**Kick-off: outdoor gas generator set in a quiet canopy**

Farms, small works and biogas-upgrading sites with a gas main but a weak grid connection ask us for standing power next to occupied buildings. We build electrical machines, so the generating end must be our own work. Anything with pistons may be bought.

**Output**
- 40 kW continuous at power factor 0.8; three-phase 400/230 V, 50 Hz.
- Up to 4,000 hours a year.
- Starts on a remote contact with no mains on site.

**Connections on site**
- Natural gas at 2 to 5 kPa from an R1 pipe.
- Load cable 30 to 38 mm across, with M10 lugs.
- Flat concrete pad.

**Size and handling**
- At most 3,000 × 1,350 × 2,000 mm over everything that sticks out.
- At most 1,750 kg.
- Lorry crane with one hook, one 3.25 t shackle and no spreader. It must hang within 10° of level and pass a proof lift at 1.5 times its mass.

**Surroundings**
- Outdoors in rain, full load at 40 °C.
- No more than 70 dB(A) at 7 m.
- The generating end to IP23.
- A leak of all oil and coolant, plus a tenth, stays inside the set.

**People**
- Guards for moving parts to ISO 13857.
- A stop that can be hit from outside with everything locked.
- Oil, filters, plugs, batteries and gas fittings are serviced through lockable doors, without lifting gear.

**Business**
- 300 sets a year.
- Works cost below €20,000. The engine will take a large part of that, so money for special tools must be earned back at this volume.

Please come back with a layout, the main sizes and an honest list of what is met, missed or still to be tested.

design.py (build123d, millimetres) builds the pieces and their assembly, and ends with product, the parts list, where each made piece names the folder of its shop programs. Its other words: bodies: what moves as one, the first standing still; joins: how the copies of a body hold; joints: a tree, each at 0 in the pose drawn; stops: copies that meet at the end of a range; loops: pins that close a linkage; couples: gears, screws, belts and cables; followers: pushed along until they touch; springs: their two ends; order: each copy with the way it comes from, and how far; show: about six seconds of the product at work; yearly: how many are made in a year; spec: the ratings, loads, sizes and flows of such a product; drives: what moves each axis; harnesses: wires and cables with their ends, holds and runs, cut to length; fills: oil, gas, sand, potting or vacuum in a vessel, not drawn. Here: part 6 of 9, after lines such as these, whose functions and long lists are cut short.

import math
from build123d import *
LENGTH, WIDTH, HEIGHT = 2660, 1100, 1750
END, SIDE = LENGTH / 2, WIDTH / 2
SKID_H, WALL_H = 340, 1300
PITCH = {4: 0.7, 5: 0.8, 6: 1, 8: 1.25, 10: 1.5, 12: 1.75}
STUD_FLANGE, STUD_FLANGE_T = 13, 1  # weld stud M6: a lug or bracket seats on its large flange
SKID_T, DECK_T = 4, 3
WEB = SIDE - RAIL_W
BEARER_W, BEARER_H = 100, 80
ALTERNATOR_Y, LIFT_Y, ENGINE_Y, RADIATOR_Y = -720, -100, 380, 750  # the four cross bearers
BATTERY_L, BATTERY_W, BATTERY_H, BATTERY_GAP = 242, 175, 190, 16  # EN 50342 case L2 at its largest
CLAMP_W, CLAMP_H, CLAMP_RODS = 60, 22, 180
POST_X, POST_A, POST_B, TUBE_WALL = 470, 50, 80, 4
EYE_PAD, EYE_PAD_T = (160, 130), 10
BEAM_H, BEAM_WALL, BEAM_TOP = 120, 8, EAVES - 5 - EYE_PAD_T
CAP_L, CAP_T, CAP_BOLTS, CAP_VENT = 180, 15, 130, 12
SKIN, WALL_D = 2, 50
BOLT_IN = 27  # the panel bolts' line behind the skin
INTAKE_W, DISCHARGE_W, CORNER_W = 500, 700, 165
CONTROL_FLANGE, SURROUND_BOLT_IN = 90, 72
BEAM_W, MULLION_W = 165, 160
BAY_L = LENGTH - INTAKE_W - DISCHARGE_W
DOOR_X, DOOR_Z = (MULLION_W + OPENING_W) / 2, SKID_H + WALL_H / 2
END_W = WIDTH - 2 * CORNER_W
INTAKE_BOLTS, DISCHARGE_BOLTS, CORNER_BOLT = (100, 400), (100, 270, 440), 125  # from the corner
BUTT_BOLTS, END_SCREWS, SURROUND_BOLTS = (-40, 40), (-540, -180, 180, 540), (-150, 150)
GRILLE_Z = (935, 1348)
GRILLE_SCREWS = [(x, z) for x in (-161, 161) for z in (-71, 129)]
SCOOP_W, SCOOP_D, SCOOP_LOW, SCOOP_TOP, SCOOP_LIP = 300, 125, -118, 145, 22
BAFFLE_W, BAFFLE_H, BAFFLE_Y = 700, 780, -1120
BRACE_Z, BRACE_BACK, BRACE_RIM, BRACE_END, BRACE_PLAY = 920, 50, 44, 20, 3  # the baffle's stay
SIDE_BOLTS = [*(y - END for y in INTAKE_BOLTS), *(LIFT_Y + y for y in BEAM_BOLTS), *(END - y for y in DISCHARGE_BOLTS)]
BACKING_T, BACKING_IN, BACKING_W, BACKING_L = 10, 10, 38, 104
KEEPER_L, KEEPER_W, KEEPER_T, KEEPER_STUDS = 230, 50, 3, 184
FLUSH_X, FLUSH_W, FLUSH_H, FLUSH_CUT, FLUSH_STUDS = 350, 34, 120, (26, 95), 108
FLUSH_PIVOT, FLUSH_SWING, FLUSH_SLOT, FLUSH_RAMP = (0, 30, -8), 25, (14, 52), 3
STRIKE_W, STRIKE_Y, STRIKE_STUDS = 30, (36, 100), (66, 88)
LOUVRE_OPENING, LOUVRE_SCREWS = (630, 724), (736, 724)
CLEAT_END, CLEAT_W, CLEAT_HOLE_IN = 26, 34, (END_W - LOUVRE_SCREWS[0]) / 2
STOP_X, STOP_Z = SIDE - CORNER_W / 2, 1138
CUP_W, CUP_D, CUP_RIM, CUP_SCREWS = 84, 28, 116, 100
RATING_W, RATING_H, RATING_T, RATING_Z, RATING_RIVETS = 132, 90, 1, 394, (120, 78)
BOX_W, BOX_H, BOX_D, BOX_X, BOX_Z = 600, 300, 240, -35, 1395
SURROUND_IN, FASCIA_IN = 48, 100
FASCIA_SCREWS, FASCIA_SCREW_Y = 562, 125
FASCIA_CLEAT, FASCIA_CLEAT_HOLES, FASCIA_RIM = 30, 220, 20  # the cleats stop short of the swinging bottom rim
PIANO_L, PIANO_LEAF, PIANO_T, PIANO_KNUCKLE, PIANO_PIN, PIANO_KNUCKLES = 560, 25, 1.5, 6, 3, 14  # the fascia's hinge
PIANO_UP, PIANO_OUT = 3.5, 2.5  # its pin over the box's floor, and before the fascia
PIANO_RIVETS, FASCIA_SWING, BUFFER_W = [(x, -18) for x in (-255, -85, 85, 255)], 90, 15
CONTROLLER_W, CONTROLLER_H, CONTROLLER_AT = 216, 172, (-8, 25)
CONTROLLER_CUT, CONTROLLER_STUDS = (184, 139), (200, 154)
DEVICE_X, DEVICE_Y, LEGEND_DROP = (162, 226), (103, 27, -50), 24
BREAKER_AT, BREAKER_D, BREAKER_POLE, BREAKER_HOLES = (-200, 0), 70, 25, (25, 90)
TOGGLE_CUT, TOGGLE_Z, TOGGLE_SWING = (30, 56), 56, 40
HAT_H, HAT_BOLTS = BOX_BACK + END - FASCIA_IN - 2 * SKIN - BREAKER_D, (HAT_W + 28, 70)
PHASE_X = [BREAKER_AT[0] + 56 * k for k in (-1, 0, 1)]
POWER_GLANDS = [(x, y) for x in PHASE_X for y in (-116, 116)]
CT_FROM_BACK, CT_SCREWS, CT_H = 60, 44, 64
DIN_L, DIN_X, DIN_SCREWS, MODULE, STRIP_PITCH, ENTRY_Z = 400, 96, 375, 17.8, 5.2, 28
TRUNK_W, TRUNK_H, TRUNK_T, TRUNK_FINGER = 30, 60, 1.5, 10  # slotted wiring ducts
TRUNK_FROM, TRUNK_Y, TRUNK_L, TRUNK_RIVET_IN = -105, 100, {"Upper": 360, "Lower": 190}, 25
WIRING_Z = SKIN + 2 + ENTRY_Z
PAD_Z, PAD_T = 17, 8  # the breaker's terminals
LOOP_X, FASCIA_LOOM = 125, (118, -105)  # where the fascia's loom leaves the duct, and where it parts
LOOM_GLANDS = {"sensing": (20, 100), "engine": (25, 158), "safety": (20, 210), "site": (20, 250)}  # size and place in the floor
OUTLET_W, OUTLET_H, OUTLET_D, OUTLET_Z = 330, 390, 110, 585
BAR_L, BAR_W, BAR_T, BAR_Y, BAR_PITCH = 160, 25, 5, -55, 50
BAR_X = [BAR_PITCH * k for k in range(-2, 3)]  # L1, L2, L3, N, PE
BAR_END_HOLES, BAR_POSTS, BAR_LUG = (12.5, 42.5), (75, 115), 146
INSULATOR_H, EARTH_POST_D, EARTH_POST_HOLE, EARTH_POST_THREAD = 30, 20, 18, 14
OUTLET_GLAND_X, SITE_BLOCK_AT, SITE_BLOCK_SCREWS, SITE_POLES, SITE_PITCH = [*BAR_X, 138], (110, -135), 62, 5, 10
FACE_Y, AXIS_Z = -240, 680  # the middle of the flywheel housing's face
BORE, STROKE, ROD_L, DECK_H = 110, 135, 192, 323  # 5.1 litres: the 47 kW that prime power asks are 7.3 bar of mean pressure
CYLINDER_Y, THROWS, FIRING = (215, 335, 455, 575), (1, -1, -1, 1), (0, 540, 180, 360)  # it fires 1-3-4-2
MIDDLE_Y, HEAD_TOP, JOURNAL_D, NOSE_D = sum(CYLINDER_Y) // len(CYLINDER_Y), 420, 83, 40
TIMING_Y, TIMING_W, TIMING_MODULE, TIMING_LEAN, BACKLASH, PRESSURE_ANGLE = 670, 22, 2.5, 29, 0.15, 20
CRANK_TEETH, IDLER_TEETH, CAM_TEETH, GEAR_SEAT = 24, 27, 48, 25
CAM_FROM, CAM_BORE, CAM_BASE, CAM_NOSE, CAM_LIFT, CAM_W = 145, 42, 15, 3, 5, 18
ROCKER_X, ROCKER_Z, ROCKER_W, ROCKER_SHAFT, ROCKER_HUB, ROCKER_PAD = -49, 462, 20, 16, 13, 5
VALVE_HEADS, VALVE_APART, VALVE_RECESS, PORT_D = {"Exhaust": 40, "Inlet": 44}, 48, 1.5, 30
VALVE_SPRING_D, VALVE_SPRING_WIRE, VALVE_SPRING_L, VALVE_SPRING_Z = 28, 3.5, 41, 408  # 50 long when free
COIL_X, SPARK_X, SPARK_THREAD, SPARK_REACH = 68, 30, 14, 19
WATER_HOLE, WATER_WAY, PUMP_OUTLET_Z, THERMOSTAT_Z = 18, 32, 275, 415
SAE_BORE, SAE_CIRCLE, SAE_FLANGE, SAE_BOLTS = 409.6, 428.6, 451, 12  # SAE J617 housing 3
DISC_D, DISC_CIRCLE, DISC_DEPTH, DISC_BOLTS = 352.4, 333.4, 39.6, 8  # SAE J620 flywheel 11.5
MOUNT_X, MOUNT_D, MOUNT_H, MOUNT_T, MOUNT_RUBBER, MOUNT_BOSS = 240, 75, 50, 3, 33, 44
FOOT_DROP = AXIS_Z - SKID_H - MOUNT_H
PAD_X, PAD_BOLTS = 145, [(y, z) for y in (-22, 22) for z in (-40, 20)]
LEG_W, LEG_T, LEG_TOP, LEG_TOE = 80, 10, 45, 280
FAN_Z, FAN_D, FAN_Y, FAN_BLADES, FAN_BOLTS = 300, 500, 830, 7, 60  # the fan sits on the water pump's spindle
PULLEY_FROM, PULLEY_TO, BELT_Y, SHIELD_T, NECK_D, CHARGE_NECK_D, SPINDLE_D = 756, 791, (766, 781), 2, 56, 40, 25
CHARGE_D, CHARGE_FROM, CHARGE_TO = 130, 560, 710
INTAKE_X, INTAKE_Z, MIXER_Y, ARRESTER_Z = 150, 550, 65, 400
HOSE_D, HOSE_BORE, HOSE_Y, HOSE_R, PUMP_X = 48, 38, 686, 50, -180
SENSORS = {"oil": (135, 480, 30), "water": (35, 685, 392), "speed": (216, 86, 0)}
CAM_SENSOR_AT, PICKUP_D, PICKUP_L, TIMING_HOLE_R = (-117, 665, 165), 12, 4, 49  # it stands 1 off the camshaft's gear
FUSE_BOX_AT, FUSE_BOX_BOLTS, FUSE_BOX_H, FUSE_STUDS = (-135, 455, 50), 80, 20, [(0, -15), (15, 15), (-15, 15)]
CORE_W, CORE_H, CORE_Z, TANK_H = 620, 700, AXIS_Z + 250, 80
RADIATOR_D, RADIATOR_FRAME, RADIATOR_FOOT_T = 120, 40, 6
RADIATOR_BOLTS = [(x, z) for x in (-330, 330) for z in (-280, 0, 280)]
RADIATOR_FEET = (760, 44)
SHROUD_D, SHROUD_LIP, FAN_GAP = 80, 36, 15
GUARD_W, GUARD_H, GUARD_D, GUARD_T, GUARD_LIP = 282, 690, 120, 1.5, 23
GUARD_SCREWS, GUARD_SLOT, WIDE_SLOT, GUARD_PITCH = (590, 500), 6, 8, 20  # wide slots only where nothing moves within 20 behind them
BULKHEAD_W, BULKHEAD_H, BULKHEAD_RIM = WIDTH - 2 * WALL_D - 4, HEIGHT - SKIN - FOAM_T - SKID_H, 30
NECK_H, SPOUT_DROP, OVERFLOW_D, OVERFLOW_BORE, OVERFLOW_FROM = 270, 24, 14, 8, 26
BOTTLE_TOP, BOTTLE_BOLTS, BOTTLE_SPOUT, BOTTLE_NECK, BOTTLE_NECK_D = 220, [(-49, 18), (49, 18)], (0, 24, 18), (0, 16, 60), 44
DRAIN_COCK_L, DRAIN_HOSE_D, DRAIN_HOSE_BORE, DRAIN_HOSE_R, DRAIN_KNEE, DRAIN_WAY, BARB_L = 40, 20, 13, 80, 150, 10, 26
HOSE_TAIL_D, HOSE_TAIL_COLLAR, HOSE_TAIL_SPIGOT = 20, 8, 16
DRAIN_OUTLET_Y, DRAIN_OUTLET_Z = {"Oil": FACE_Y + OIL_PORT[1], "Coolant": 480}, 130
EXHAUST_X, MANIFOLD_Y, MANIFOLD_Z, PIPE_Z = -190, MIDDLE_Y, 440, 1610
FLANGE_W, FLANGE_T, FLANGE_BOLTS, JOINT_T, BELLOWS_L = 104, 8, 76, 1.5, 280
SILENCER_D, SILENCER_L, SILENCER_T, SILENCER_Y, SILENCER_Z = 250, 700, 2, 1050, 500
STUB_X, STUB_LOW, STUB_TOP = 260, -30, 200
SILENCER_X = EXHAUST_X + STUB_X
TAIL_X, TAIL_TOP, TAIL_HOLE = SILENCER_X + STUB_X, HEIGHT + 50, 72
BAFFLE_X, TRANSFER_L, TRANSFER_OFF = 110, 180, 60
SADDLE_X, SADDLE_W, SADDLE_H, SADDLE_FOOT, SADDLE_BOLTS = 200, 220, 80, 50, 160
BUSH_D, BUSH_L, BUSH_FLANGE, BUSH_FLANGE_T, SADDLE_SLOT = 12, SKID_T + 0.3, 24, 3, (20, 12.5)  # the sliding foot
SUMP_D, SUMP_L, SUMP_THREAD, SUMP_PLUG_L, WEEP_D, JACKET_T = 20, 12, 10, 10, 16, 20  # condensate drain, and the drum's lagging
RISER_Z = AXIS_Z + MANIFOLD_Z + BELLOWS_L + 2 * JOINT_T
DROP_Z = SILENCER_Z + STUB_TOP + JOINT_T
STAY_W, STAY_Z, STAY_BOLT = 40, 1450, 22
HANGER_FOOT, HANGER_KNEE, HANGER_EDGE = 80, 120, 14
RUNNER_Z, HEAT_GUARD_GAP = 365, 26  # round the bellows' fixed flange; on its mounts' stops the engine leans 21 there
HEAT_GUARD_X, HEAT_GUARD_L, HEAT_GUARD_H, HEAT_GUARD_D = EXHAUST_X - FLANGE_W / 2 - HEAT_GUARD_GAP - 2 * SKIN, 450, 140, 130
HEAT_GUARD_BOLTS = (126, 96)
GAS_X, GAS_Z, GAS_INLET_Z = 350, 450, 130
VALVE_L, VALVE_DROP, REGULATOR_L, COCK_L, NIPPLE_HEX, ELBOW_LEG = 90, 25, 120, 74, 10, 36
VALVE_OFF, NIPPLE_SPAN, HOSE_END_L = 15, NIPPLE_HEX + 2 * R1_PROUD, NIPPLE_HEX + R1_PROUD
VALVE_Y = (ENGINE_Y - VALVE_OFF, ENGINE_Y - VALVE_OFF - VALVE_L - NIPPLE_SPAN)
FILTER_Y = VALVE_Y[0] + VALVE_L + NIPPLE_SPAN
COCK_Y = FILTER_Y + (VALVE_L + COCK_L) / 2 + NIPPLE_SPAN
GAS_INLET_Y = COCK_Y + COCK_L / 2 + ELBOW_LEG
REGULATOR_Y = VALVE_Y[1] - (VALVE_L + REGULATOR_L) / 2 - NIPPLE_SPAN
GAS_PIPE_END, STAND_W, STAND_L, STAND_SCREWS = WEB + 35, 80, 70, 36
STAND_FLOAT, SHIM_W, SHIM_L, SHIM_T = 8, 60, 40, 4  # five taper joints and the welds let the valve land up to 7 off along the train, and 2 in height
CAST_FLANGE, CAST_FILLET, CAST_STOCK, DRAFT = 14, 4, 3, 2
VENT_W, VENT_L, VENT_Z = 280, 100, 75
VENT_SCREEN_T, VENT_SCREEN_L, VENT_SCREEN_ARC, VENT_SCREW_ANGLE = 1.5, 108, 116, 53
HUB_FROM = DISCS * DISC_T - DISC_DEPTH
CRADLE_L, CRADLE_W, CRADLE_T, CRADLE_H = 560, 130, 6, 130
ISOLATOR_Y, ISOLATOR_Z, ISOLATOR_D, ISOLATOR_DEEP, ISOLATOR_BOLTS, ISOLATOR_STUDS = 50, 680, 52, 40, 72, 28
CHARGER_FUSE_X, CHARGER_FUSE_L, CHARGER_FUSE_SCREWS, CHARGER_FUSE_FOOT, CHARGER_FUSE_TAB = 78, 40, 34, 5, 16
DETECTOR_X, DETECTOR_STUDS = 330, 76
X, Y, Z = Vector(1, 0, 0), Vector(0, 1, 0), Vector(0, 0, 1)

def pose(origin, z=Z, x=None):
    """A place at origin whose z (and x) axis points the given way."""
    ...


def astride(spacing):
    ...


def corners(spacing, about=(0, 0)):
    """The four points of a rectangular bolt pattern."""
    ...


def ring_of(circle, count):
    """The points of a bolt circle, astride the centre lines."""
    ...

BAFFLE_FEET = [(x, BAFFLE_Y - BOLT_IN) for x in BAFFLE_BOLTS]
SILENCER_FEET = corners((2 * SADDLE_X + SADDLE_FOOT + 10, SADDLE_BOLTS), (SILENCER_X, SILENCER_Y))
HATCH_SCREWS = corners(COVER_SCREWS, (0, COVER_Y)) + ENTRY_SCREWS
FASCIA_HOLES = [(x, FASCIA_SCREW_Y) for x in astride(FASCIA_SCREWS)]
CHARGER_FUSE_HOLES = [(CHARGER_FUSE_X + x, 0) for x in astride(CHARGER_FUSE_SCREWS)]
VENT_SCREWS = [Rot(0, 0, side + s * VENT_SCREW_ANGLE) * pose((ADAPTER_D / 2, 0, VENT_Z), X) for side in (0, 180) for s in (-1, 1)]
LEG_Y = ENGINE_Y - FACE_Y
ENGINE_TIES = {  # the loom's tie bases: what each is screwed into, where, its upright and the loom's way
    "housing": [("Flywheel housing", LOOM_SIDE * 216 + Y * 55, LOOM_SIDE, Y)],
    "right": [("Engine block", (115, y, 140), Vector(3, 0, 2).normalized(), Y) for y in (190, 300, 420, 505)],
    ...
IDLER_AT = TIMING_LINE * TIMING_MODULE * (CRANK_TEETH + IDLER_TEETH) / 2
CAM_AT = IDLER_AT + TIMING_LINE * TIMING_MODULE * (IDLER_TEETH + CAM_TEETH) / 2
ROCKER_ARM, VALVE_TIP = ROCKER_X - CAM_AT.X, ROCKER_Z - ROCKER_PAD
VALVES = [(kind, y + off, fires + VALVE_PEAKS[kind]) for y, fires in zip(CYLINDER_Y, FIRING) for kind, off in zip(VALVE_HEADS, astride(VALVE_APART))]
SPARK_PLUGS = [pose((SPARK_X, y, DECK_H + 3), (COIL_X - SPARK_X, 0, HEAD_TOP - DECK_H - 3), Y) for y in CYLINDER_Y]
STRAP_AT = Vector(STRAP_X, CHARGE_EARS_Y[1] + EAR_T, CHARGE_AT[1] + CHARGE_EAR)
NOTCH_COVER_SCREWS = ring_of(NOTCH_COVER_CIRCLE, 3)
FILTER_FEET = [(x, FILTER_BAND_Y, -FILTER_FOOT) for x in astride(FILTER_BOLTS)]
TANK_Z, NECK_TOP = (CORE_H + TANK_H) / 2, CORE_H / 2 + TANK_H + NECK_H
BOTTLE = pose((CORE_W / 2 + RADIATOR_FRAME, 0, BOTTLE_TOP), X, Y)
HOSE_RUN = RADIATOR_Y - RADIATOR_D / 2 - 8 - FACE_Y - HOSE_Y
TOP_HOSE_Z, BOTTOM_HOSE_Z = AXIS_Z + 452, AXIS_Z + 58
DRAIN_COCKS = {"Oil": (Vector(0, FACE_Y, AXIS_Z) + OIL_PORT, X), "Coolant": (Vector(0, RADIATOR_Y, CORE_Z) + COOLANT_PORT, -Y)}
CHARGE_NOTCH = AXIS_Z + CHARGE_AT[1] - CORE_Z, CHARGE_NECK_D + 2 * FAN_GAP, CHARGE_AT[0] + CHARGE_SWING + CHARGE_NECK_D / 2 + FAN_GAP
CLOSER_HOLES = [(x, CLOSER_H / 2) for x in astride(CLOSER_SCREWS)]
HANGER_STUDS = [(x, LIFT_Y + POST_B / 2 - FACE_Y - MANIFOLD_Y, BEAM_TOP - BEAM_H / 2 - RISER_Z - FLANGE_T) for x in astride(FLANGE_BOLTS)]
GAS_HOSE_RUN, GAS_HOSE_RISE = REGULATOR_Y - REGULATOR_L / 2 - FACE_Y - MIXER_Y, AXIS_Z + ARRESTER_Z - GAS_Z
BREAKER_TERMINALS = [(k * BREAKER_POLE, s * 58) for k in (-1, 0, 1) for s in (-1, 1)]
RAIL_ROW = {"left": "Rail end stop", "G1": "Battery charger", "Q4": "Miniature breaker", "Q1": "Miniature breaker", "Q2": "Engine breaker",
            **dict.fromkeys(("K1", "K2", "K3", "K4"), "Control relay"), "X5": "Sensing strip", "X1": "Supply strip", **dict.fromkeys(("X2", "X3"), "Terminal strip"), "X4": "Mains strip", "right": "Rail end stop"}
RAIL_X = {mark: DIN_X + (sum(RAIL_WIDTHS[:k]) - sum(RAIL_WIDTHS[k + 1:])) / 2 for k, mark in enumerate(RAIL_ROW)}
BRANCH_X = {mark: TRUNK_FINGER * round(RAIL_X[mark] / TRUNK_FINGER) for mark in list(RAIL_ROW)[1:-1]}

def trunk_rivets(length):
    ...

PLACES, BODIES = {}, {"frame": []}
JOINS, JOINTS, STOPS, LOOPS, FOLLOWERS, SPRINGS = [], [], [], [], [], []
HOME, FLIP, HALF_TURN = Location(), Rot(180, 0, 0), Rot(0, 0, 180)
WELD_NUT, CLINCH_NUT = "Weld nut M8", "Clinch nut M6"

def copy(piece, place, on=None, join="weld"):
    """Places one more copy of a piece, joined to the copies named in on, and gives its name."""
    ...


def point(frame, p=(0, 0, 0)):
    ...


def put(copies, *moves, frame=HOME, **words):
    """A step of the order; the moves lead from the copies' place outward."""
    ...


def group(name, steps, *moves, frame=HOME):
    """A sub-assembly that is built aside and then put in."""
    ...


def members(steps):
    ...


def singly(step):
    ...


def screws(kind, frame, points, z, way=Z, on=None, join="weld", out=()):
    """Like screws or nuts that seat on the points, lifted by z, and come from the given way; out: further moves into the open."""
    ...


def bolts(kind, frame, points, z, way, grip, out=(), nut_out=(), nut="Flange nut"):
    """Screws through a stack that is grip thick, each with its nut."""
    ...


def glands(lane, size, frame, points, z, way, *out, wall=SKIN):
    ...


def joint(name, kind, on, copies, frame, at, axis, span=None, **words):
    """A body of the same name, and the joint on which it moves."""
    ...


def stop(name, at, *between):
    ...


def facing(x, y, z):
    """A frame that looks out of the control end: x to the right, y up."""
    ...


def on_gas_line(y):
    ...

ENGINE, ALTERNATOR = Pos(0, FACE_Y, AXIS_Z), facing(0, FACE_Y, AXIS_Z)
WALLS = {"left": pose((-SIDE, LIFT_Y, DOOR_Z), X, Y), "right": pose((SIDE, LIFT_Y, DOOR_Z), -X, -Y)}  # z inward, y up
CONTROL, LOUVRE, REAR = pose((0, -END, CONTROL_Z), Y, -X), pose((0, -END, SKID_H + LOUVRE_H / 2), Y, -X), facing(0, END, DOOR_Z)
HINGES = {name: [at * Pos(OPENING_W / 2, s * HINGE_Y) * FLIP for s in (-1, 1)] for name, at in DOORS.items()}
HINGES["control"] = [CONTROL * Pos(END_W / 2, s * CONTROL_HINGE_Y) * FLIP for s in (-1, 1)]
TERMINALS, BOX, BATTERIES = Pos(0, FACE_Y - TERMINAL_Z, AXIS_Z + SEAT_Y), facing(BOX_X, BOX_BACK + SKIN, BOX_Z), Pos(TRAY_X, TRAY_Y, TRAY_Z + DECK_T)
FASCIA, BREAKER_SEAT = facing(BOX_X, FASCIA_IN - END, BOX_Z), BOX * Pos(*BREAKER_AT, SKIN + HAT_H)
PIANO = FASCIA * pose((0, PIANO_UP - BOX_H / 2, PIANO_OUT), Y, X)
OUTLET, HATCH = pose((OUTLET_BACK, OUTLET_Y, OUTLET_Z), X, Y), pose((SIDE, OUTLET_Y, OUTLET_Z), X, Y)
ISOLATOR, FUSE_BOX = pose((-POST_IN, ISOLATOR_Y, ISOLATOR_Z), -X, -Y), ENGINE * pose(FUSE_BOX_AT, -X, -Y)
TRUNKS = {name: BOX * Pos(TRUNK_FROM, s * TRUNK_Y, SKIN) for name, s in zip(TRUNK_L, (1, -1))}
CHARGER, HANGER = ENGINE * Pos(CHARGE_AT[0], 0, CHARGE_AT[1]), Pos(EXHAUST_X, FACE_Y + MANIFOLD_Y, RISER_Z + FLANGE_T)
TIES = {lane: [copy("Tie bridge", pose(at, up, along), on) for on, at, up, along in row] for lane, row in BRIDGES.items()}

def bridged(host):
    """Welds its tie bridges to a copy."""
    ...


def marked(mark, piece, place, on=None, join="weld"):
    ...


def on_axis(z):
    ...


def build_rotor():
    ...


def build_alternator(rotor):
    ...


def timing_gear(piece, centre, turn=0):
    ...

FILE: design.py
def build_valve_train():
    """The gears turn the camshaft at half speed; each lobe lifts a push rod, whose rocker opens a valve against its spring."""
    parts = [timing_gear("Idler gear", IDLER_AT), timing_gear("Camshaft gear", CAM_AT, 180 / CAM_TEETH), copy("Camshaft", ENGINE * Pos(CAM_AT))]
    joint("idler", "hinge", "frame", parts[:1], place_of(parts[0]), (0, 0, TIMING_W / 2), -Z)
    joint("camshaft", "hinge", "frame", parts[1:], place_of(parts[2]), (0, MIDDLE_Y, 0), -Y)
    swing = CAM_LIFT / ROCKER_ARM
    for k, (kind, y, _) in enumerate(VALVES, 1):
        driver = "Camshaft-1"
        for name, motion, piece, at, axis, travel in (("push rod", "slide", "Push rod", CAM_AT + Z * CAM_BASE, Z, CAM_LIFT),
                                                      ("rocker", "hinge", "Rocker arm", (ROCKER_X, 0, ROCKER_Z), Y, math.degrees(math.asin(swing))),
                                                      ("valve", "slide", f"{kind} valve", (0, 0, DECK_H + VALVE_RECESS), -Z, -ROCKER_X * swing)):
            parts.append(copy(piece, ENGINE * Pos(Y * y + at)))
            joint(f"{name} {k}", motion, "frame", parts[-1:], place_of(parts[-1]), (0, 0, 0), axis, (0, math.ceil(travel)))
            FOLLOWERS.append({"joint": f"{name} {k}", "between": [parts[-1], driver], "toward": -1})
            driver = parts[-1]
        seat = ENGINE * Pos(0, y, VALVE_SPRING_Z)
        parts.append(copy("Valve spring", seat))
        SPRINGS.append({"copy": parts[-1], "from": ["frame", point(seat)], "to": [f"valve {k}", point(seat, (0, 0, VALVE_SPRING_L))]})
    return parts


def build_power_unit():
    """The engine with its legs and fan, and the alternator coupled to it."""
    intake = ENGINE * Pos(INTAKE_X, 0, INTAKE_Z)
    fixed = [*[copy(name, ENGINE) for name in ("Engine block", "Flywheel housing", "Cylinder head", "Rocker cover", "Oil sump", "Oil filter", "Dipstick",
                                               "Starter motor", "Starter relay", "Exhaust manifold", "Intake manifold", "Ignition module")],
             *[copy(name, intake) for name in ("Throttle actuator", "Gas mixer", "Air filter")],
             *[copy("Ignition coil", ENGINE * Pos(COIL_X, y, HEAD_TOP)) for y in CYLINDER_Y], *[copy("Spark plug", ENGINE * at) for at in SPARK_PLUGS],
             copy("Thermostat", ENGINE * Pos(0, HOSE_Y, THERMOSTAT_Z)),
             copy("Flame arrester", ENGINE * Pos(GAS_X, MIXER_Y, ARRESTER_Z)), copy("Charging alternator", CHARGER), copy("Tension strap", ENGINE * Pos(STRAP_AT)),
             *[marked(name, "Engine sensor", ENGINE * pose(at, X, Y)) for name, at in SENSORS.items()], marked("cam", "Camshaft sensor", ENGINE * pose(CAM_SENSOR_AT, -Y, X))]
    crank = [copy(name, ENGINE) for name in ("Crankshaft", "Flywheel", "Crank pulley")] + [timing_gear("Crankshaft gear", (0, 0, 0))]
    rotor = build_rotor()
    joint("crank", "hinge", "frame", crank + [name for name in members(rotor) if "outer ring" not in name], ENGINE, (0, MIDDLE_Y, 0), -Y)
    running = build_valve_train()
    for k, (y, s) in enumerate(zip(CYLINDER_Y, THROWS), 1):
        big_end = ENGINE * Pos(0, y, s * STROKE / 2)
        link, piston = copy("Connecting rod", big_end), copy("Piston", big_end * Pos(0, 0, ROD_L))
        joint(f"rod {k}", "hinge", "crank", [link], big_end, (0, 0, 0), -Y)
        joint(f"piston {k}", "slide", "frame", [piston], big_end, (0, 0, ROD_L), Z, sorted((0, -s * STROKE)))
        LOOPS.append({"between": [f"rod {k}", f"piston {k}"], "at": point(big_end, (0, 0, ROD_L)), "axis": [0, 1, 0]})
        running += [link, piston]
    wheels = [copy("Fan pulley", ENGINE * Pos(0, 0, FAN_Z)), copy("Charging pulley", CHARGER)]
    front = CHARGER * pose((0, CHARGE_TO, 0), Y, X)
    steps = [put(fixed + crank + running + wheels), put(copy("Notch cover", front), Y * 100), screws("Button screw M5x12", front, NOTCH_COVER_SCREWS, GUARD_T),
             *[put(copy("Fan belt", ENGINE * pose((0, y, 0), Y, Z)), in_place="wound") for y in BELT_Y]]
    hub = ENGINE * pose((0, FAN_Y, FAN_Z), Y, X)
    fan = [put(copy("Cooling fan", hub), Y * 30), screws("Flange bolt M8x20", hub, ring_of(FAN_BOLTS, 4), 4)]
    joint("fan", "hinge", "frame", wheels[:1] + members(fan), ENGINE, (0, PULLEY_FROM, FAN_Z), -Y)
    joint("charger", "hinge", "frame", wheels[1:], CHARGER, (0, BELT_Y[0], 0), -Y)
    for side, turn in (("left", HALF_TURN), ("right", HOME)):
        pad = ENGINE * Pos(0, LEG_Y) * turn * Pos(PAD_X, 0)
        leg = copy("Engine leg", pad)
        gusset = copy("Leg gusset", pad * facing(LEG_T, 0, LEG_T - FOOT_DROP), leg)
        steps += [*group(f"{side} engine leg", [put(leg), put(gusset, X * 140, frame=pad)], X * 150, frame=pad),
                  screws("Flange bolt M12x30", pad, [(LEG_T, y, z) for y, z in PAD_BOLTS], 0, X)]
    for lane, row in ENGINE_TIES.items():
        TIES[lane] = [copy("Tie base", ENGINE * pose(at, up, along)) for _, at, up, along in row]
        steps += singly(put(TIES[lane], row[0][2] * 13))
    steps += [put(copy("Fuse box", FUSE_BOX), -X * 30), screws("Flange bolt M6x16", FUSE_BOX, [(x, 0) for x in astride(FUSE_BOX_BOLTS)], 6)]
    steps += [*fan, *group("alternator", build_alternator(rotor), -Y * 400),
              *singly(screws("Hex bolt M10x30", ALTERNATOR, ring_of(SAE_CIRCLE, SAE_BOLTS), CAST_FLANGE)), screws("Flange bolt M8x16", intake, FILTER_FEET, -SKID_T, -Z)]
    for x, y in ring_of(DISC_CIRCLE, DISC_BOLTS):  # socket heads, for the flywheel's rim leaves no room for a spanner; they go in by the nearer of the adapter's windows
        window = X * math.copysign(DISC_CIRCLE / 2, x)
        steps.append(screws("Cap screw M10x20", ALTERNATOR, [(x, y)], HUB_FROM, out=(Z * 68, window - Vector(x, y), window)))
        BODIES["crank"] += steps[-1]["put"]
    steps += [put(copy("Adapter screen", on_axis(VENT_Z) * turn), X * 120, frame=ALTERNATOR * turn) for turn in (HOME, HALF_TURN)]
    return steps + [screws("Flange bolt M6x12", ALTERNATOR * at, [(0, 0)], VENT_SCREEN_T) for at in VENT_SCREWS]


def fit_power_unit():
    steps, feet = [], [[(s * MOUNT_X, y) for s in (-1, 1)] for y in (ALTERNATOR_Y, ENGINE_Y)]
    for x, y in feet[0] + feet[1]:
        steps.append(put([copy(f"Mount {part}", Pos(x, y, SKID_H)) for part in ("lower plate", "rubber", "upper plate")], Z * 50))
    return [*steps, screws("Flange nut M12", HOME, feet[0] + feet[1], SKID_H - SKID_T, -Z, out=(-Z * BEARER_H, Y * BEARER_W)),
            *group("power unit", build_power_unit(), Z * 1200),
            screws("Flange bolt M12x16", HOME, feet[0], SKID_H + MOUNT_H + CRADLE_T), screws("Flange bolt M12x20", HOME, feet[1], SKID_H + MOUNT_H + LEG_T)]


def fit_cooling():
    steps, middle = [], Pos(0, RADIATOR_Y, CORE_Z)
    for kind, s, x, z in (("Top hose", 1, 0, TOP_HOSE_Z), ("Bottom hose", -1, PUMP_X, BOTTOM_HOSE_Z)):
        hose = copy(kind, Pos(x, FACE_Y + HOSE_Y, z))
        ends = [pose((x, FACE_Y + HOSE_Y, z + s * 18), Z, -X), pose((x, FACE_Y + HOSE_Y + HOSE_RUN - 18, CORE_Z + s * TANK_Z), Y, -X)]
        clips = [put(copy("Hose clip", at, hose, "clamp"), way * 30) for at, way in zip(ends, (Z * -s, Y))]
        steps += group(kind.lower(), [put(hose), *clips], Z * s * 45)
    face = pose((0, RADIATOR_Y - RADIATOR_D / 2 - SHROUD_D, CORE_Z), Y, -X)
    shroud = copy("Fan shroud", face)
    radiator = [put([copy("Radiator", middle), copy("Radiator core", middle, "Radiator-1", "solder")]), put(copy("Radiator cap", middle * Pos(0, 0, NECK_TOP)), Z * 20),
                *group("fan shroud", [put(shroud), screws(CLINCH_NUT, face, corners(GUARD_SCREWS), SKIN, Z, shroud, "press")], -Y * 60),
                screws("Flange bolt M8x16", face, RADIATOR_BOLTS, SHROUD_D - SKIN, -Z)]
    back, front = pose((0, RADIATOR_Y + RADIATOR_D / 2, CORE_Z), Y, -X), face * Pos(0, 0, -GUARD_D)
    left = [put(copy("Left fan guard", front)), put(copy("Guard tongue", front * Pos(0, CHARGE_NOTCH[0], -GUARD_T), "Left fan guard-1"), -Y * 20)]
    return [*steps, *group("radiator", radiator, Y * 250, Z * 1200),
            screws("Flange bolt M10x20", Pos(0, RADIATOR_Y), corners(RADIATOR_FEET), SKID_H + RADIATOR_FOOT_T),
            *group("left fan guard", left, -X * 750), put(copy("Right fan guard", front), X * 560),
            screws("Flange bolt M6x12", face, corners(GUARD_SCREWS), -GUARD_T, -Z),
            put(copy("Bulkhead", back * Pos(0, SKID_H + BULKHEAD_H / 2 - CORE_Z)), Y * 40, Z * 1200), screws("Flange bolt M8x16", back, RADIATOR_BOLTS, SKIN)]


def clipped(hose, kind, *ends):
    """Pushes a hose on its two barbs, and slides a clip to each end."""
    return [put(hose, in_place="threaded"), *[put(copy(kind, end * Pos(0, 0, 11), hose, "clamp"), along=hose) for end in ends]]


def fit_drains():
    middle = Pos(0, RADIATOR_Y, CORE_Z)
    steps = [put(copy("Recovery bottle", middle * BOTTLE), X * 50), screws("Flange bolt M6x16", middle * BOTTLE, BOTTLE_BOLTS, 4),
             put(copy("Bottle cap", middle * BOTTLE * pose(BOTTLE_NECK, Y)), Z * 16, X * 150),
             *clipped(copy("Overflow hose", middle), "Overflow clip", middle * pose((OVERFLOW_FROM, 0, NECK_TOP - SPOUT_DROP), X, -Y), middle * BOTTLE * pose(BOTTLE_SPOUT, Y, Z))]
    for liquid, (seat, way) in DRAIN_COCKS.items():
        port = pose(seat, way, Z)
        cock = [copy("Drain cock body", port), copy("Drain cock lever", port * Pos(0, 0, DRAIN_COCK_L / 2))]
        joint(f"{liquid.lower()} cock", "hinge", "frame", cock[1:], port, (0, 0, DRAIN_COCK_L / 2), X, (0, 90), holds_by=cock)
        tail = pose((WEB - HOSE_TAIL_COLLAR, DRAIN_OUTLET_Y[liquid], DRAIN_OUTLET_Z), -X, Z)
        steps += [put(cock, way * 20, *((-Y * 200, X * 100) if liquid == "Oil" else ())), *clipped(copy(f"{liquid} drain hose", Pos(seat)), "Drain hose clip", port * Pos(0, 0, DRAIN_COCK_L), tail)]
    return steps


def fit_exhaust():
    drum = Pos(SILENCER_X, SILENCER_Y, SILENCER_Z)
    shell = copy("Silencer shell", drum)
    sump = drum * Pos(0, 0, -SILENCER_D / 2) * FLIP
    silencer = [put(shell), put(copy("Condensate socket", sump, shell), -Z * 20)]
    for name, turn, saddle in (("outlet", HOME, "Sliding saddle"), ("inlet", HALF_TURN, "Silencer saddle")):
        half = drum * turn
        baffle = copy("Silencer baffle", half * pose((BAFFLE_X, 0, 0), X, Y), shell)
        tube = copy("Silencer tube", half * pose((BAFFLE_X - TRANSFER_L / 2, TRANSFER_OFF, 0), X), baffle)
        stub = copy("Silencer stub", half * Pos(STUB_X, 0, STUB_LOW), shell)
        silencer += [*group(f"{name} baffle", [put(baffle), put(tube, X * 100)], X * 350, frame=half), put(stub, Z * 180),
                     put(copy("Exhaust flange", half * Pos(STUB_X, 0, STUB_TOP - FLANGE_T), stub), Z * 20),
                     put(copy("Silencer end", half * pose((SILENCER_L / 2 - 6, 0, 0), X), shell), X * 20, frame=half),
                     put(copy(saddle, half * Pos(SADDLE_X, 0, SKID_H - SILENCER_Z), shell), -Z * 60)]
    riser, drop, tail = Pos(EXHAUST_X, FACE_Y + MANIFOLD_Y, RISER_Z), Pos(EXHAUST_X, SILENCER_Y, DROP_Z), Pos(TAIL_X, SILENCER_Y, DROP_Z)
    bellows = riser * Pos(0, 0, -BELLOWS_L - JOINT_T)
    run, stack = copy("Exhaust pipe", riser), copy("Tail pipe", tail)
    foot = Pos(TAIL_X, RADIATOR_Y + RADIATOR_D / 2 + SKIN, STAY_Z)
    gaskets = [put(copy("Exhaust gasket", at * Pos(0, 0, -JOINT_T)), Z * 20) for at in (bellows, riser, drop, tail)]
    steps = [*group("silencer", [*silencer, put(copy("Condensate plug", sump * Pos(0, 0, SUMP_L)), -Z * 30)], Z * 1400), screws("Flange bolt M8x16", HOME, SILENCER_FEET[:2], SKID_H + SKID_T),
             put([copy("Saddle bush", Pos(x, y, SKID_H)) for x, y in SILENCER_FEET[2:]], Z * 20), screws("Flange bolt M8x20", HOME, SILENCER_FEET[2:], SKID_H + BUSH_L + BUSH_FLANGE_T),
             put(copy("Silencer lagging", drum), in_place="wound"),
             gaskets[0], put(copy("Exhaust bellows", bellows), Z * 200), *gaskets[1:],
             *group("exhaust pipe", [put(run), put([copy("Exhaust flange", at, run) for at in (riser, drop)], -Z * 20)], Z * 1050),
             *group("tail pipe", [put(stack), put(copy("Exhaust flange", tail, stack), -Z * 20), put(copy("Tail pipe stay", foot, stack), -Y * 30)], Z * 1050),
             *bolts("Flange bolt M8x16", foot, [(0, -SKIN)], STAY_BOLT, -Y, SKIN + DECK_T),
             put(copy("Exhaust hanger", HANGER), Y * HANGER_EDGE, Z * 400), screws("Flange nut M6", HANGER * Pos(0, STUD_FLANGE_T + DECK_T), HANGER_STUDS, 0, Y)]
    for at in (bellows, riser, drop, tail):
        for x, y in corners((FLANGE_BOLTS, FLANGE_BOLTS)):
            top = FLANGE_T + (DECK_T if at is riser and y < 0 else 0)  # two also take the hanger
            steps += bolts("Flange bolt M8x30", at, [(x, y)], top, Z, top + JOINT_T + FLANGE_T, [X * 0.75 * x], nut="Exhaust nut")
    slot = pose((EXHAUST_X, RADIATOR_Y + RADIATOR_D / 2 + SKIN, PIPE_Z), Y, -X)
    web = ENGINE * pose((HEAT_GUARD_X, MANIFOLD_Y, RUNNER_Z), X, Y)
    guard = [put(copy("Manifold guard", web)), put(copy("Bellows guard", web * Pos(0, 0, SKIN), "Manifold guard-1"), X * 140)]
    steps += [*group("heat guard", guard, -X * 160, Y * 30, -X * 300), screws("Flange bolt M8x20", web, corners(HEAT_GUARD_BOLTS), 0, -Z)]
    return [*steps, put(copy("Exhaust lagging", riser), in_place="wound"), put(copy("Bulkhead closer", slot), Z * 150),
            *bolts("Flange bolt M6x12", slot, CLOSER_HOLES, SKIN, Z, 2 * SKIN)]


def fit_gas_train():
    """Cock, filter, two shut-off valves and the zero governor, screwed together with sealant on the bench. The union is tightened first, and the valve shimmed and screwed down where it lies; then the hose to the mixer."""
    line = [(("Gas cock body", "Gas cock lever"), COCK_Y, COCK_L), (("Gas filter",), FILTER_Y, VALVE_L),
            *[(("Gas solenoid valve", "Gas valve coil"), y, VALVE_L) for y in VALVE_Y], (("Gas regulator",), REGULATOR_Y, REGULATOR_L)]
    last = copy("Gas elbow", on_gas_line(GAS_INLET_Y))
    steps = [put(last)]
    for (body, *rest), y, length in line:
        if y != COCK_Y:
            last = copy("Gas nipple", on_gas_line(y + (length + NIPPLE_SPAN) / 2), last, "glue")
            steps.append(put(last, -Y * 20))
        last = copy(body, on_gas_line(y), last, "glue")
        steps.append(put([last, *[copy(part, on_gas_line(y)) for part in rest]], -Y * 20))
    joint("gas cock", "hinge", "frame", ["Gas cock lever-1"], on_gas_line(COCK_Y), (0, 0, 0), Z, (0, 90), holds_by=["Gas cock body-1", "Gas cock lever-1"])
    outlet = on_gas_line(REGULATOR_Y - REGULATOR_L / 2)
    hose = [copy("Gas hose", outlet), copy("Gas hose end", outlet * pose((0, 0, 0), X), last, "glue"),
            copy("Gas hose end", outlet * pose((GAS_HOSE_RUN, 0, GAS_HOSE_RISE), -Z), "Flame arrester-1", "glue")]
    return [*group("gas train", steps, Z * 30, X * 250), put(copy("Gas valve shim", Pos(GAS_X, VALVE_Y[0], GAS_Z - VALVE_DROP - SHIM_T)), X * 250),
            screws("Flange bolt M6x16", on_gas_line(VALVE_Y[0]), [(0, y) for y in astride(STAND_SCREWS)], -VALVE_DROP - SHIM_T - DECK_T, -Z),
            put(hose[1], -Y * 20), put(hose[2], -Z * 20), put(hose[0], in_place="threaded")]


def fit_batteries():
    floor, rods = BATTERIES, [(x, 0) for x in astride(CLAMP_RODS)]
    switch = [copy("Isolator body", ISOLATOR), copy("Isolator knob", ISOLATOR)]
    joint("isolator", "hinge", "frame", switch[1:], ISOLATOR, (0, 0, 7), Z, (0, 90), holds_by=switch)
    return [put([copy(kind, floor, "Battery tray-1", "glue") for kind in ("Tray cushion", "Battery spacer")], Z * 100, -X * 400),
            put([copy("Battery rod", floor * Pos(x, y, BATTERY_H + 17)) for x, y in rods], Z * 110),
            put([copy("Battery", floor * turn * Pos(0, -(BATTERY_W + BATTERY_GAP) / 2)) for turn in (HOME, HALF_TURN)], Z * 100, -X * 400),
            put(copy("Battery clamp", floor * Pos(0, 0, BATTERY_H)), Z * 30), screws("Flange nut M8", floor, rods, BATTERY_H + DECK_T),
            put(switch, -X * 70), *bolts("Flange bolt M6x16", ISOLATOR, [(x, 0) for x in astride(ISOLATOR_BOLTS)], 5, Z, 5 + SKID_T),
            put(copy("Charger fuse", ISOLATOR * pose((CHARGER_FUSE_X, 0, -SKID_T), -Z, -X)), X * 30), screws("Button screw M5x12", ISOLATOR, CHARGER_FUSE_HOLES, -SKID_T - CHARGER_FUSE_FOOT, -Z)]

def fit_lifting_beam():
    beam, under = copy("Lifting beam", pose((-POST_X - POST_A / 2, LIFT_Y, BEAM_TOP - BEAM_H / 2), X, Y)), BEAM_TOP - BEAM_H
    steps = [put(beam), put([copy("Lifting cap", Pos(s * POST_X, LIFT_Y, under - CAP_T), beam) for s in (-1, 1)], -Z * 20),
             put(copy("Lifting pad", Pos(0, LIFT_Y, BEAM_TOP), beam), Z * 20), put(copy("Lifting eye", pose((0, LIFT_Y, BEAM_TOP + EYE_PAD_T), X, Y), "Lifting pad-1"), Z * 20)]
    face, studs = pose((DETECTOR_X, LIFT_Y + POST_B / 2, BEAM_TOP - BEAM_H / 2), Y, -X), [(x, 0) for x in astride(DETECTOR_STUDS)]  # leaking gas gathers under the roof
    steps += [screws("Weld stud M6x12", face, studs, 0, Z, beam), put(copy("Gas detector", face * Pos(0, 0, STUD_FLANGE_T)), Y * 30), screws("Flange nut M6", face, studs, STUD_FLANGE_T + 3),
              screws("Weld stud M6x12", HANGER, HANGER_STUDS, 0, Y, beam)]
    return [*group("lifting beam", steps, Z * 300), *bolts("Flange bolt M12x50", Pos(0, LIFT_Y), corners((2 * POST_X, CAP_BOLTS)), under, Z, 2 * CAP_T, nut_out=(-Z * 5, X * 60))]


def lined(kind, frame, on):
    """Glues a lining to the inside of the skin that lies on the frame."""
    return put(copy(kind, frame * Pos(0, 0, SKIN), on, "glue"), Z * 100, frame=frame)


def backed(hinges, on, turn=HOME):
    """Welds the tapped plates behind one leaf of each hinge."""
    return put([copy("Hinge backing plate", at * turn * Pos(0, 0, -SKIN - BACKING_T), on) for at in hinges], -Z * 10, X * 20, -Z * 160, frame=hinges[0] * turn)


def stop_button(name, face, on="frame"):
    body, head = copy("Stop button body", face), copy("Stop button head", face)
    joint(name, "slide", on, [head], face, (0, 0, 10), -Z, (0, 5), holds_by=[body, head])
    return [put([body, head], Z * 50, frame=face), screws("Device nut", face, [(0, 0)], -SKIN, -Z), put(marked(name, "Stop button contacts", face), -Z * 20, frame=face)]


KEEPER_HOLES, STRIKE_HOLES = [(x, 0) for x in astride(KEEPER_STUDS)], [(-FLUSH_X, y) for y in STRIKE_STUDS]


def studded(frame, points, on):
    """Presses flush-headed studs through a door's stop."""
    return put([copy("Clinch stud M6x12", frame * Pos(x, y, WALL_D - SKIN), on, "press") for x, y in points], -Z * 20, frame=frame)


def cleated(kind, heel, along, on):
    """Welds a cleat with its nuts to a corner post."""
    angle = copy(kind, heel, on)
    return group(angle.lower(), [put(angle), screws(WELD_NUT, heel, [(-CLEAT_HOLE_IN, y) for y in along], SKIN, Z, angle)], -X * 20, frame=heel)


def build_intake_panel(side):
    s = 1 if side == "right" else -1
    panel = copy(f"{side.title()} intake panel", Pos(s * SIDE, -END, SKID_H))
    heel = LOUVRE * (HALF_TURN if s > 0 else HOME) * Pos(END_W / 2, 0, SKIN)
    steps = [put(panel), backed(HINGES[f"{side} alternator"], panel), *cleated("Louvre cleat", heel, astride(LOUVRE_SCREWS[1]), panel),
             screws(WELD_NUT, HOME, [(s * (END_W / 2 + SKIN), SURROUND_BOLT_IN - END)], BRACE_Z - BOLT_IN, X * s, panel)]

    def inside(z):
        return pose((s * SIDE, INTAKE_W / 2 - END, z), X * -s, Y * -s)

    def outside(z, depth=0):
        return pose((s * (SIDE - depth), INTAKE_W / 2 - END, z), X * s, Y * s)

    if s < 0:
        steps += [backed(HINGES["control"], panel), lined("Intake lining", inside(OUTLET_Z), panel)]
    else:
        cup, label, block_at = facing(STOP_X, -END, STOP_Z), facing(STOP_X, -END, RATING_Z), OUTLET * Pos(*SITE_BLOCK_AT, SKIN)
        posts, level = [(x, BAR_Y + y) for y in BAR_POSTS[::-1] for x in BAR_X], SKIN + INSULATOR_H
        live = [(x, y) for x, y in posts if x != BAR_X[-1]]
        earthed = [copy("Earth post", OUTLET * Pos(x, y, SKIN), "Outlet box-1") for x, y in posts if x == BAR_X[-1]]
        bars = [copy("Outlet bar", OUTLET * Pos(x, BAR_Y, level)) for x in BAR_X]
        link = OUTLET * Pos(sum(BAR_X[-2:]) / 2, posts[-1][1], level + BAR_T) * Rot(0, 0, 90)
        steps += [screws("Spacer nut M6", HATCH, HATCH_SCREWS, -SKIN, -Z, panel),
                  *group("outlet box", [put(copy("Outlet box", OUTLET, panel)), *bridged("Outlet box-1"), put(earthed, X * 130)], -X * 20, Y * 20, -X * 180),
                  put([copy("Busbar insulator", OUTLET * Pos(x, y, SKIN)) for x, y in live], X * 130), screws("Flange bolt M6x12", OUTLET, live, 0, -Z),
                  put(copy("Site terminal block", block_at), X * 20, -Y * 40, X * 100),
                  *bolts("Button screw M4x12", block_at, [(x, 0) for x in astride(SITE_BLOCK_SCREWS)], -SKIN, -Z, SKIN + 4, nut_out=[-X * 40]),
                  *(step for bar in bars for step in group(bar.lower(), [put(bar), screws("Clinch nut M8", place_of(bar), [(0, BAR_LUG)], 0, -Z, bar, "press")], X * 100)),
                  screws("Flange bolt M6x16", OUTLET, posts[:-2], level + BAR_T),
                  put(copy("Neutral link", link), X * 100), screws("Flange bolt M6x20", OUTLET, posts[-2:], level + 2 * BAR_T),
                  *glands("outlet", 20, OUTLET, [(x, OUTLET_H / 2) for x in BAR_X], level + 2 * BAR_T, Y, -Y * 20),
                  *glands("outlet site", 20, OUTLET, [(OUTLET_GLAND_X[-1], OUTLET_H / 2)], level + 2 * BAR_T, Y, -Y * 20, -X * 40),
                  *group("stop button", [put(copy("Stop button cup", cup * Pos(0, 0, -CUP_D - SKIN))), put(copy("Stop button rim", cup, "Stop button cup-1"), -Y * 20), *stop_button("outer stop", cup * Pos(0, 0, -CUP_D))], -Y * 90),
                  *bolts("Button screw M4x12", cup, corners((CUP_SCREWS, CUP_SCREWS)), SKIN, Z, 2 * SKIN, nut_out=[-Z * 80]),
                  put(copy("Rating plate", label), -Y * 20), screws("Rivet", label, corners(RATING_RIVETS), RATING_T)]
    for z in GRILLE_Z:
        scoop, way = copy("Air scoop", outside(z, SKIN + SCOOP_D), panel, "glue"), (X * -s * 20, (Y + Z) * 20, X * -s * 180)
        steps += group(scoop.lower(), [put(scoop), *bridged(scoop)], *way) if s > 0 else [put(scoop, *way)]
        steps.append(screws("Tapping screw 4.8x13", outside(z), GRILLE_SCREWS, 0))
    return steps


def build_control_box():
    surround = copy("Control surround", CONTROL * Pos(0, 0, SURROUND_IN))
    shell = copy("Control box", BOX, surround)
    steps = [put(shell), *bridged(shell), put(marked("box earth", "Earth boss", BOX * pose((275, 70, 0), -Z), shell), Y * 30),
             put([marked(f"{mark} stud", "Weld stud M6x12", BOX * pose((BRANCH_X[mark], BOX_H / 2, 95), -Y), shell) for mark in ("X3", "X4")], -Z * 20)]
    for side, turn, hole in zip(("right", "left"), (HOME, HALF_TURN), FASCIA_HOLES[::-1]):
        wall = copy("Control box side", BOX * turn * pose((BOX_W / 2, 0, BOX_D / 2), X, Z), [shell, surround])
        heel = FASCIA * Pos(0, FASCIA_SCREW_Y - FASCIA_CLEAT_HOLES / 2) * turn * Pos(BOX_W / 2, 0, -SKIN) * FLIP
        angle = copy("Fascia cleat", heel, wall)
        nuts = screws(CLINCH_NUT, FASCIA, [hole], -2 * SKIN, -Z, angle, "press")
        steps += group(f"{side} box side", [put(angle), nuts, put(wall, X * 20, frame=heel)], X * 50, frame=heel)
    seat, floor = BREAKER_SEAT, BOX * pose((0, -BOX_H / 2, SKIN + CT_FROM_BACK), Y, X)
    breaker = [copy("Breaker case", seat), copy("Breaker toggle", seat * Pos(0, 0, TOGGLE_Z) * Rot(-TOGGLE_SWING / 2, 0, 0)),
               *[copy("Breaker pad", seat * Pos(x, y, PAD_Z)) for x, y in BREAKER_TERMINALS]]
    joint("breaker", "hinge", "frame", breaker[1:2], seat, (0, 0, TOGGLE_Z), X, (0, TOGGLE_SWING), holds_by=breaker[:2])
    rail = [put(copy("DIN rail", BOX * Pos(DIN_X, 0, SKIN)))]
    for mark, kind in RAIL_ROW.items():
        rail.append(put(marked(mark, kind, BOX * Pos(RAIL_X[mark], 0, WIRING_Z - ENTRY_Z), "DIN rail-1" if kind == "Rail end stop" else None, "clamp"), X * DIN_L))
    steps += [*group("surround", [put(surround), studded(CONTROL, STRIKE_HOLES, surround)], -Y * 60), *glands("breaker", 20, BOX, POWER_GLANDS, 0, -Z, X * 20)]
    for lane, (size, x) in LOOM_GLANDS.items():
        steps += glands(lane, size, BOX, [(x, -BOX_H / 2 - SKIN)], WIRING_Z, -Y)
    steps += [*group("rail", rail, -Y * 20, -X * 40, -Y * 280), *bolts("Button screw M5x12", BOX, [(DIN_X + x, 0) for x in astride(DIN_SCREWS)], SKIN + 1, Z, SKIN + 1, out=(Z * 110, -X * 30), nut_out=[-Z]),
              *group("breaker", [put(copy("Breaker bracket", seat * FLIP)), put(breaker, -Y * 20),
                                 *bolts("Cap screw M5x70", seat, corners(BREAKER_HOLES), BREAKER_D - 10, Z, BREAKER_D - 10 + SKIN)], -Y * 140, X * 30, -Y * 160),
              *bolts("Flange bolt M6x12", BOX, corners(HAT_BOLTS, BREAKER_AT), 0, -Z, 2 * SKIN, nut_out=(Z * 110, X * 20)),
              put([copy("Current transformer", floor * Pos(x, 0)) for x in PHASE_X], X * 20, -Y * 300),
              screws("Button screw M4x12", floor, [(x, y) for x in PHASE_X for y in astride(CT_SCREWS)], -SKIN, -Z)]
    for name, start in TRUNKS.items():
        steps += [put(copy(f"{name} wiring duct", start), -Y * 280), screws("Panel rivet", start, trunk_rivets(TRUNK_L[name]), TRUNK_T)]
    return steps


LAMPS = {"alarm": "Red", "leak": "Red", "running": "Green", "tripped": "Red"}
CONTROL_OPEN, FASCIA_FREED = {"control latch": FLUSH_SWING, "control door": 120}, {f"{side} fascia screw": 16 * 360 for side in WALLS}


def build_fascia():
    unit, key, column = FASCIA * Pos(CONTROLLER_AT), FASCIA * Pos(DEVICE_X[1], DEVICE_Y[2]), sum(DEVICE_X) / 2
    panel = copy("Fascia", FASCIA)
    hinge = [copy("Fascia hinge fixed leaf", PIANO), copy("Fascia hinge moving leaf", PIANO, panel)]
    joint("fascia", "hinge", "frame", [], PIANO, (0, 0, 0), X, (0, FASCIA_SWING), after=CONTROL_OPEN | FASCIA_FREED, holds_by="hand")
    pads = {"controller": [(FASCIA_LOOM[0], DEVICE_Y[2], -Y), (85, FASCIA_LOOM[1], -X), (-12, FASCIA_LOOM[1], -X)], "devices": [(column, DEVICE_Y[2], Y), (column, sum(DEVICE_Y[:2]) / 2, Y)]}
    TIES.update({lane: [copy("Tie pad", FASCIA * pose((x, y, -SKIN), -Z, along), panel, "glue") for x, y, along in row] for lane, row in pads.items()})
    steps = [put(panel), put(hinge, -Z * 20), put(marked("fascia stud", "Weld stud M6x12", FASCIA * pose((DEVICE_X[0], -132, -SKIN), -Z), panel), Y * 20), put(TIES["controller"] + TIES["devices"], Y * 20),
             put([copy("Controller", unit), copy("Controller display", unit), copy("Controller keypad", unit)], -Y * 60),
             screws("Flange nut M4", unit, corners(CONTROLLER_STUDS), -SKIN, -Z)]
    for (x, y), (name, colour) in zip([(x, y) for y in DEVICE_Y[:2] for x in DEVICE_X], LAMPS.items()):
        lamp = FASCIA * Pos(x, y, 1)
        steps += [put(copy("Legend plate", FASCIA * Pos(x, y)), -Y * 20), put([marked(name, "Lamp body", lamp), copy(f"{colour} lens", lamp)], -Y * 60),
                  screws("Device nut", FASCIA, [(x, y)], -SKIN, -Z) | {"travel": 45}]
    switch = [copy("Key switch body", key), copy("Key switch lock", key * Rot(0, 0, 45))]
    joint("key", "hinge", "fascia", switch[1:], key, (0, 0, 5), -Z, (0, 90), holds_by=switch)
    return [*steps, *stop_button("panel stop", FASCIA * Pos(DEVICE_X[0], DEVICE_Y[2]), "fascia"), put(switch, -Y * 30), screws("Device nut", key, [(0, 0)], -SKIN, -Z),
            put(marked("key", "Key switch contacts", key), Y * 20)]


def hang_fascia(steps):
    """Its hinge is riveted to the box's floor, and two screws keep it shut."""
    BODIES["fascia"] += [name for name in members(steps) if name not in ("Fascia hinge fixed leaf-1", *BODIES["key"], *BODIES["panel stop"])]
    buffer = copy("Fascia buffer", Pos(BOX_X, WALL_D + BUFFER_W / 2 - END, BOX_Z - BOX_H / 2), "Control box-1", "glue")
    shut = screws("Button screw M6x16", FASCIA, FASCIA_HOLES, 0)
    for (name, turns), screw in zip(FASCIA_FREED.items(), shut["put"]):
        joint(name, "screw", "frame", [screw], place_of(screw), (0, 0, 0), Z, (0, turns), pitch=PITCH[6], comes_out=True)
    stop("fascia", 0, "Fascia-1", "Fascia cleat-1")
    stop("fascia", FASCIA_SWING, "Fascia-1", buffer)
    return [*group("fascia", steps, -Y * 160), screws("Panel rivet", PIANO, PIANO_RIVETS, PIANO_T - PIANO_UP, out=[-Y * 100]), shut, put(buffer, -Y * 80)]


def erect_walls():
    baffle = facing(0, BAFFLE_Y, SKID_H + BAFFLE_H / 2)
    steps = [*group("intake baffle", [put(copy("Intake baffle", baffle)), put(copy("Baffle stay", Pos(0, BAFFLE_Y, BRACE_Z) * FLIP, "Intake baffle-1"), Y * 200),
                                      lined("Baffle lining", baffle, "Intake baffle-1")], Z * 1400),
             screws("Flange bolt M8x16", HOME, BAFFLE_FEET, SKID_H + SKIN)]
    for s, (side, wall) in zip((-1, 1), WALLS.items()):
        panel = copy(f"{side.title()} discharge panel", Pos(s * SIDE, END, SKID_H) * HALF_TURN)
        foam = lined("Discharge lining", pose((s * SIDE, END - DISCHARGE_W / 2, DOOR_Z), X * -s, Y * -s), panel)
        angle = cleated("End cleat", REAR * (HOME if s > 0 else HALF_TURN) * Pos(END_W / 2, 0, SKIN), END_SCREWS, panel)
        steps += group(f"{side} discharge panel", [put(panel), backed(HINGES[f"{side} engine"], panel), *angle, foam], X * s * 200)
        steps += group(f"{side} intake panel", build_intake_panel(side), X * s * 250)
        post = copy("Centre post", wall)
        frame, linings = [put(post), studded(wall, KEEPER_HOLES, post)], [lined("Post lining", wall, post)]
        for half in (wall, wall * HALF_TURN):  # sill and header are stitch-welded to the post from inside
            middle = half * Pos(0, (BEAM_W - WALL_H) / 2)
            beam = copy("Wall beam", middle, post)
            frame.append(put(beam, -Y * 40, frame=half))
            linings.append(lined("Beam lining", middle, beam))
        steps += group(f"{side} door frame", frame + linings, X * s * 80)
        for k in (-1, 1):
            seam = [(k * (BAY_L / 2 - SKIN), j * (WALL_H - BEAM_W) / 2 + y) for j in (-1, 1) for y in BUTT_BOLTS]
            steps += bolts("Flange bolt M8x16", wall, seam, BOLT_IN, X * -k, 2 * SKIN, [Z * 60])
    steps += group("control box", build_control_box(), -Y * 360)
    for s in (-1, 1):
        steps += bolts("Flange bolt M8x16", CONTROL, [(s * (END_W / 2 + SKIN), y) for y in SURROUND_BOLTS], SURROUND_BOLT_IN, X * s, 2 * SKIN, nut_out=[Z * 40])
        for points, inward in zip(rim_bolts(s), (Y * 45, X * -s * 125, X * -s * 45, X * -s * 45, -Y * 45)):
            steps += bolts("Flange bolt M8x16", HOME, points, SKID_H + SKIN, Z, SKIN + SKID_T, [inward], [-Z * 210])
        steps.append(screws("Flange bolt M8x16", HOME, [(s * (END_W / 2 - DECK_T), SURROUND_BOLT_IN - END)], BRACE_Z - BOLT_IN, X * -s, out=(X * -s * 60, -Y * 100)))
    return steps


def rim_bolts(s):
    """One side's bolts in the walls' top and foot: control end, intake panel, door frame, discharge panel, radiator end."""
    side, ends = [(s * (SIDE - BOLT_IN), y) for y in SIDE_BOLTS], [(s * (SIDE - CORNER_BOLT), y) for y in astride(LENGTH - 2 * BOLT_IN)]
    return ends[:1], side[:len(INTAKE_BOLTS)], side[len(INTAKE_BOLTS):-len(DISCHARGE_BOLTS)], side[-len(DISCHARGE_BOLTS):], ends[1:]
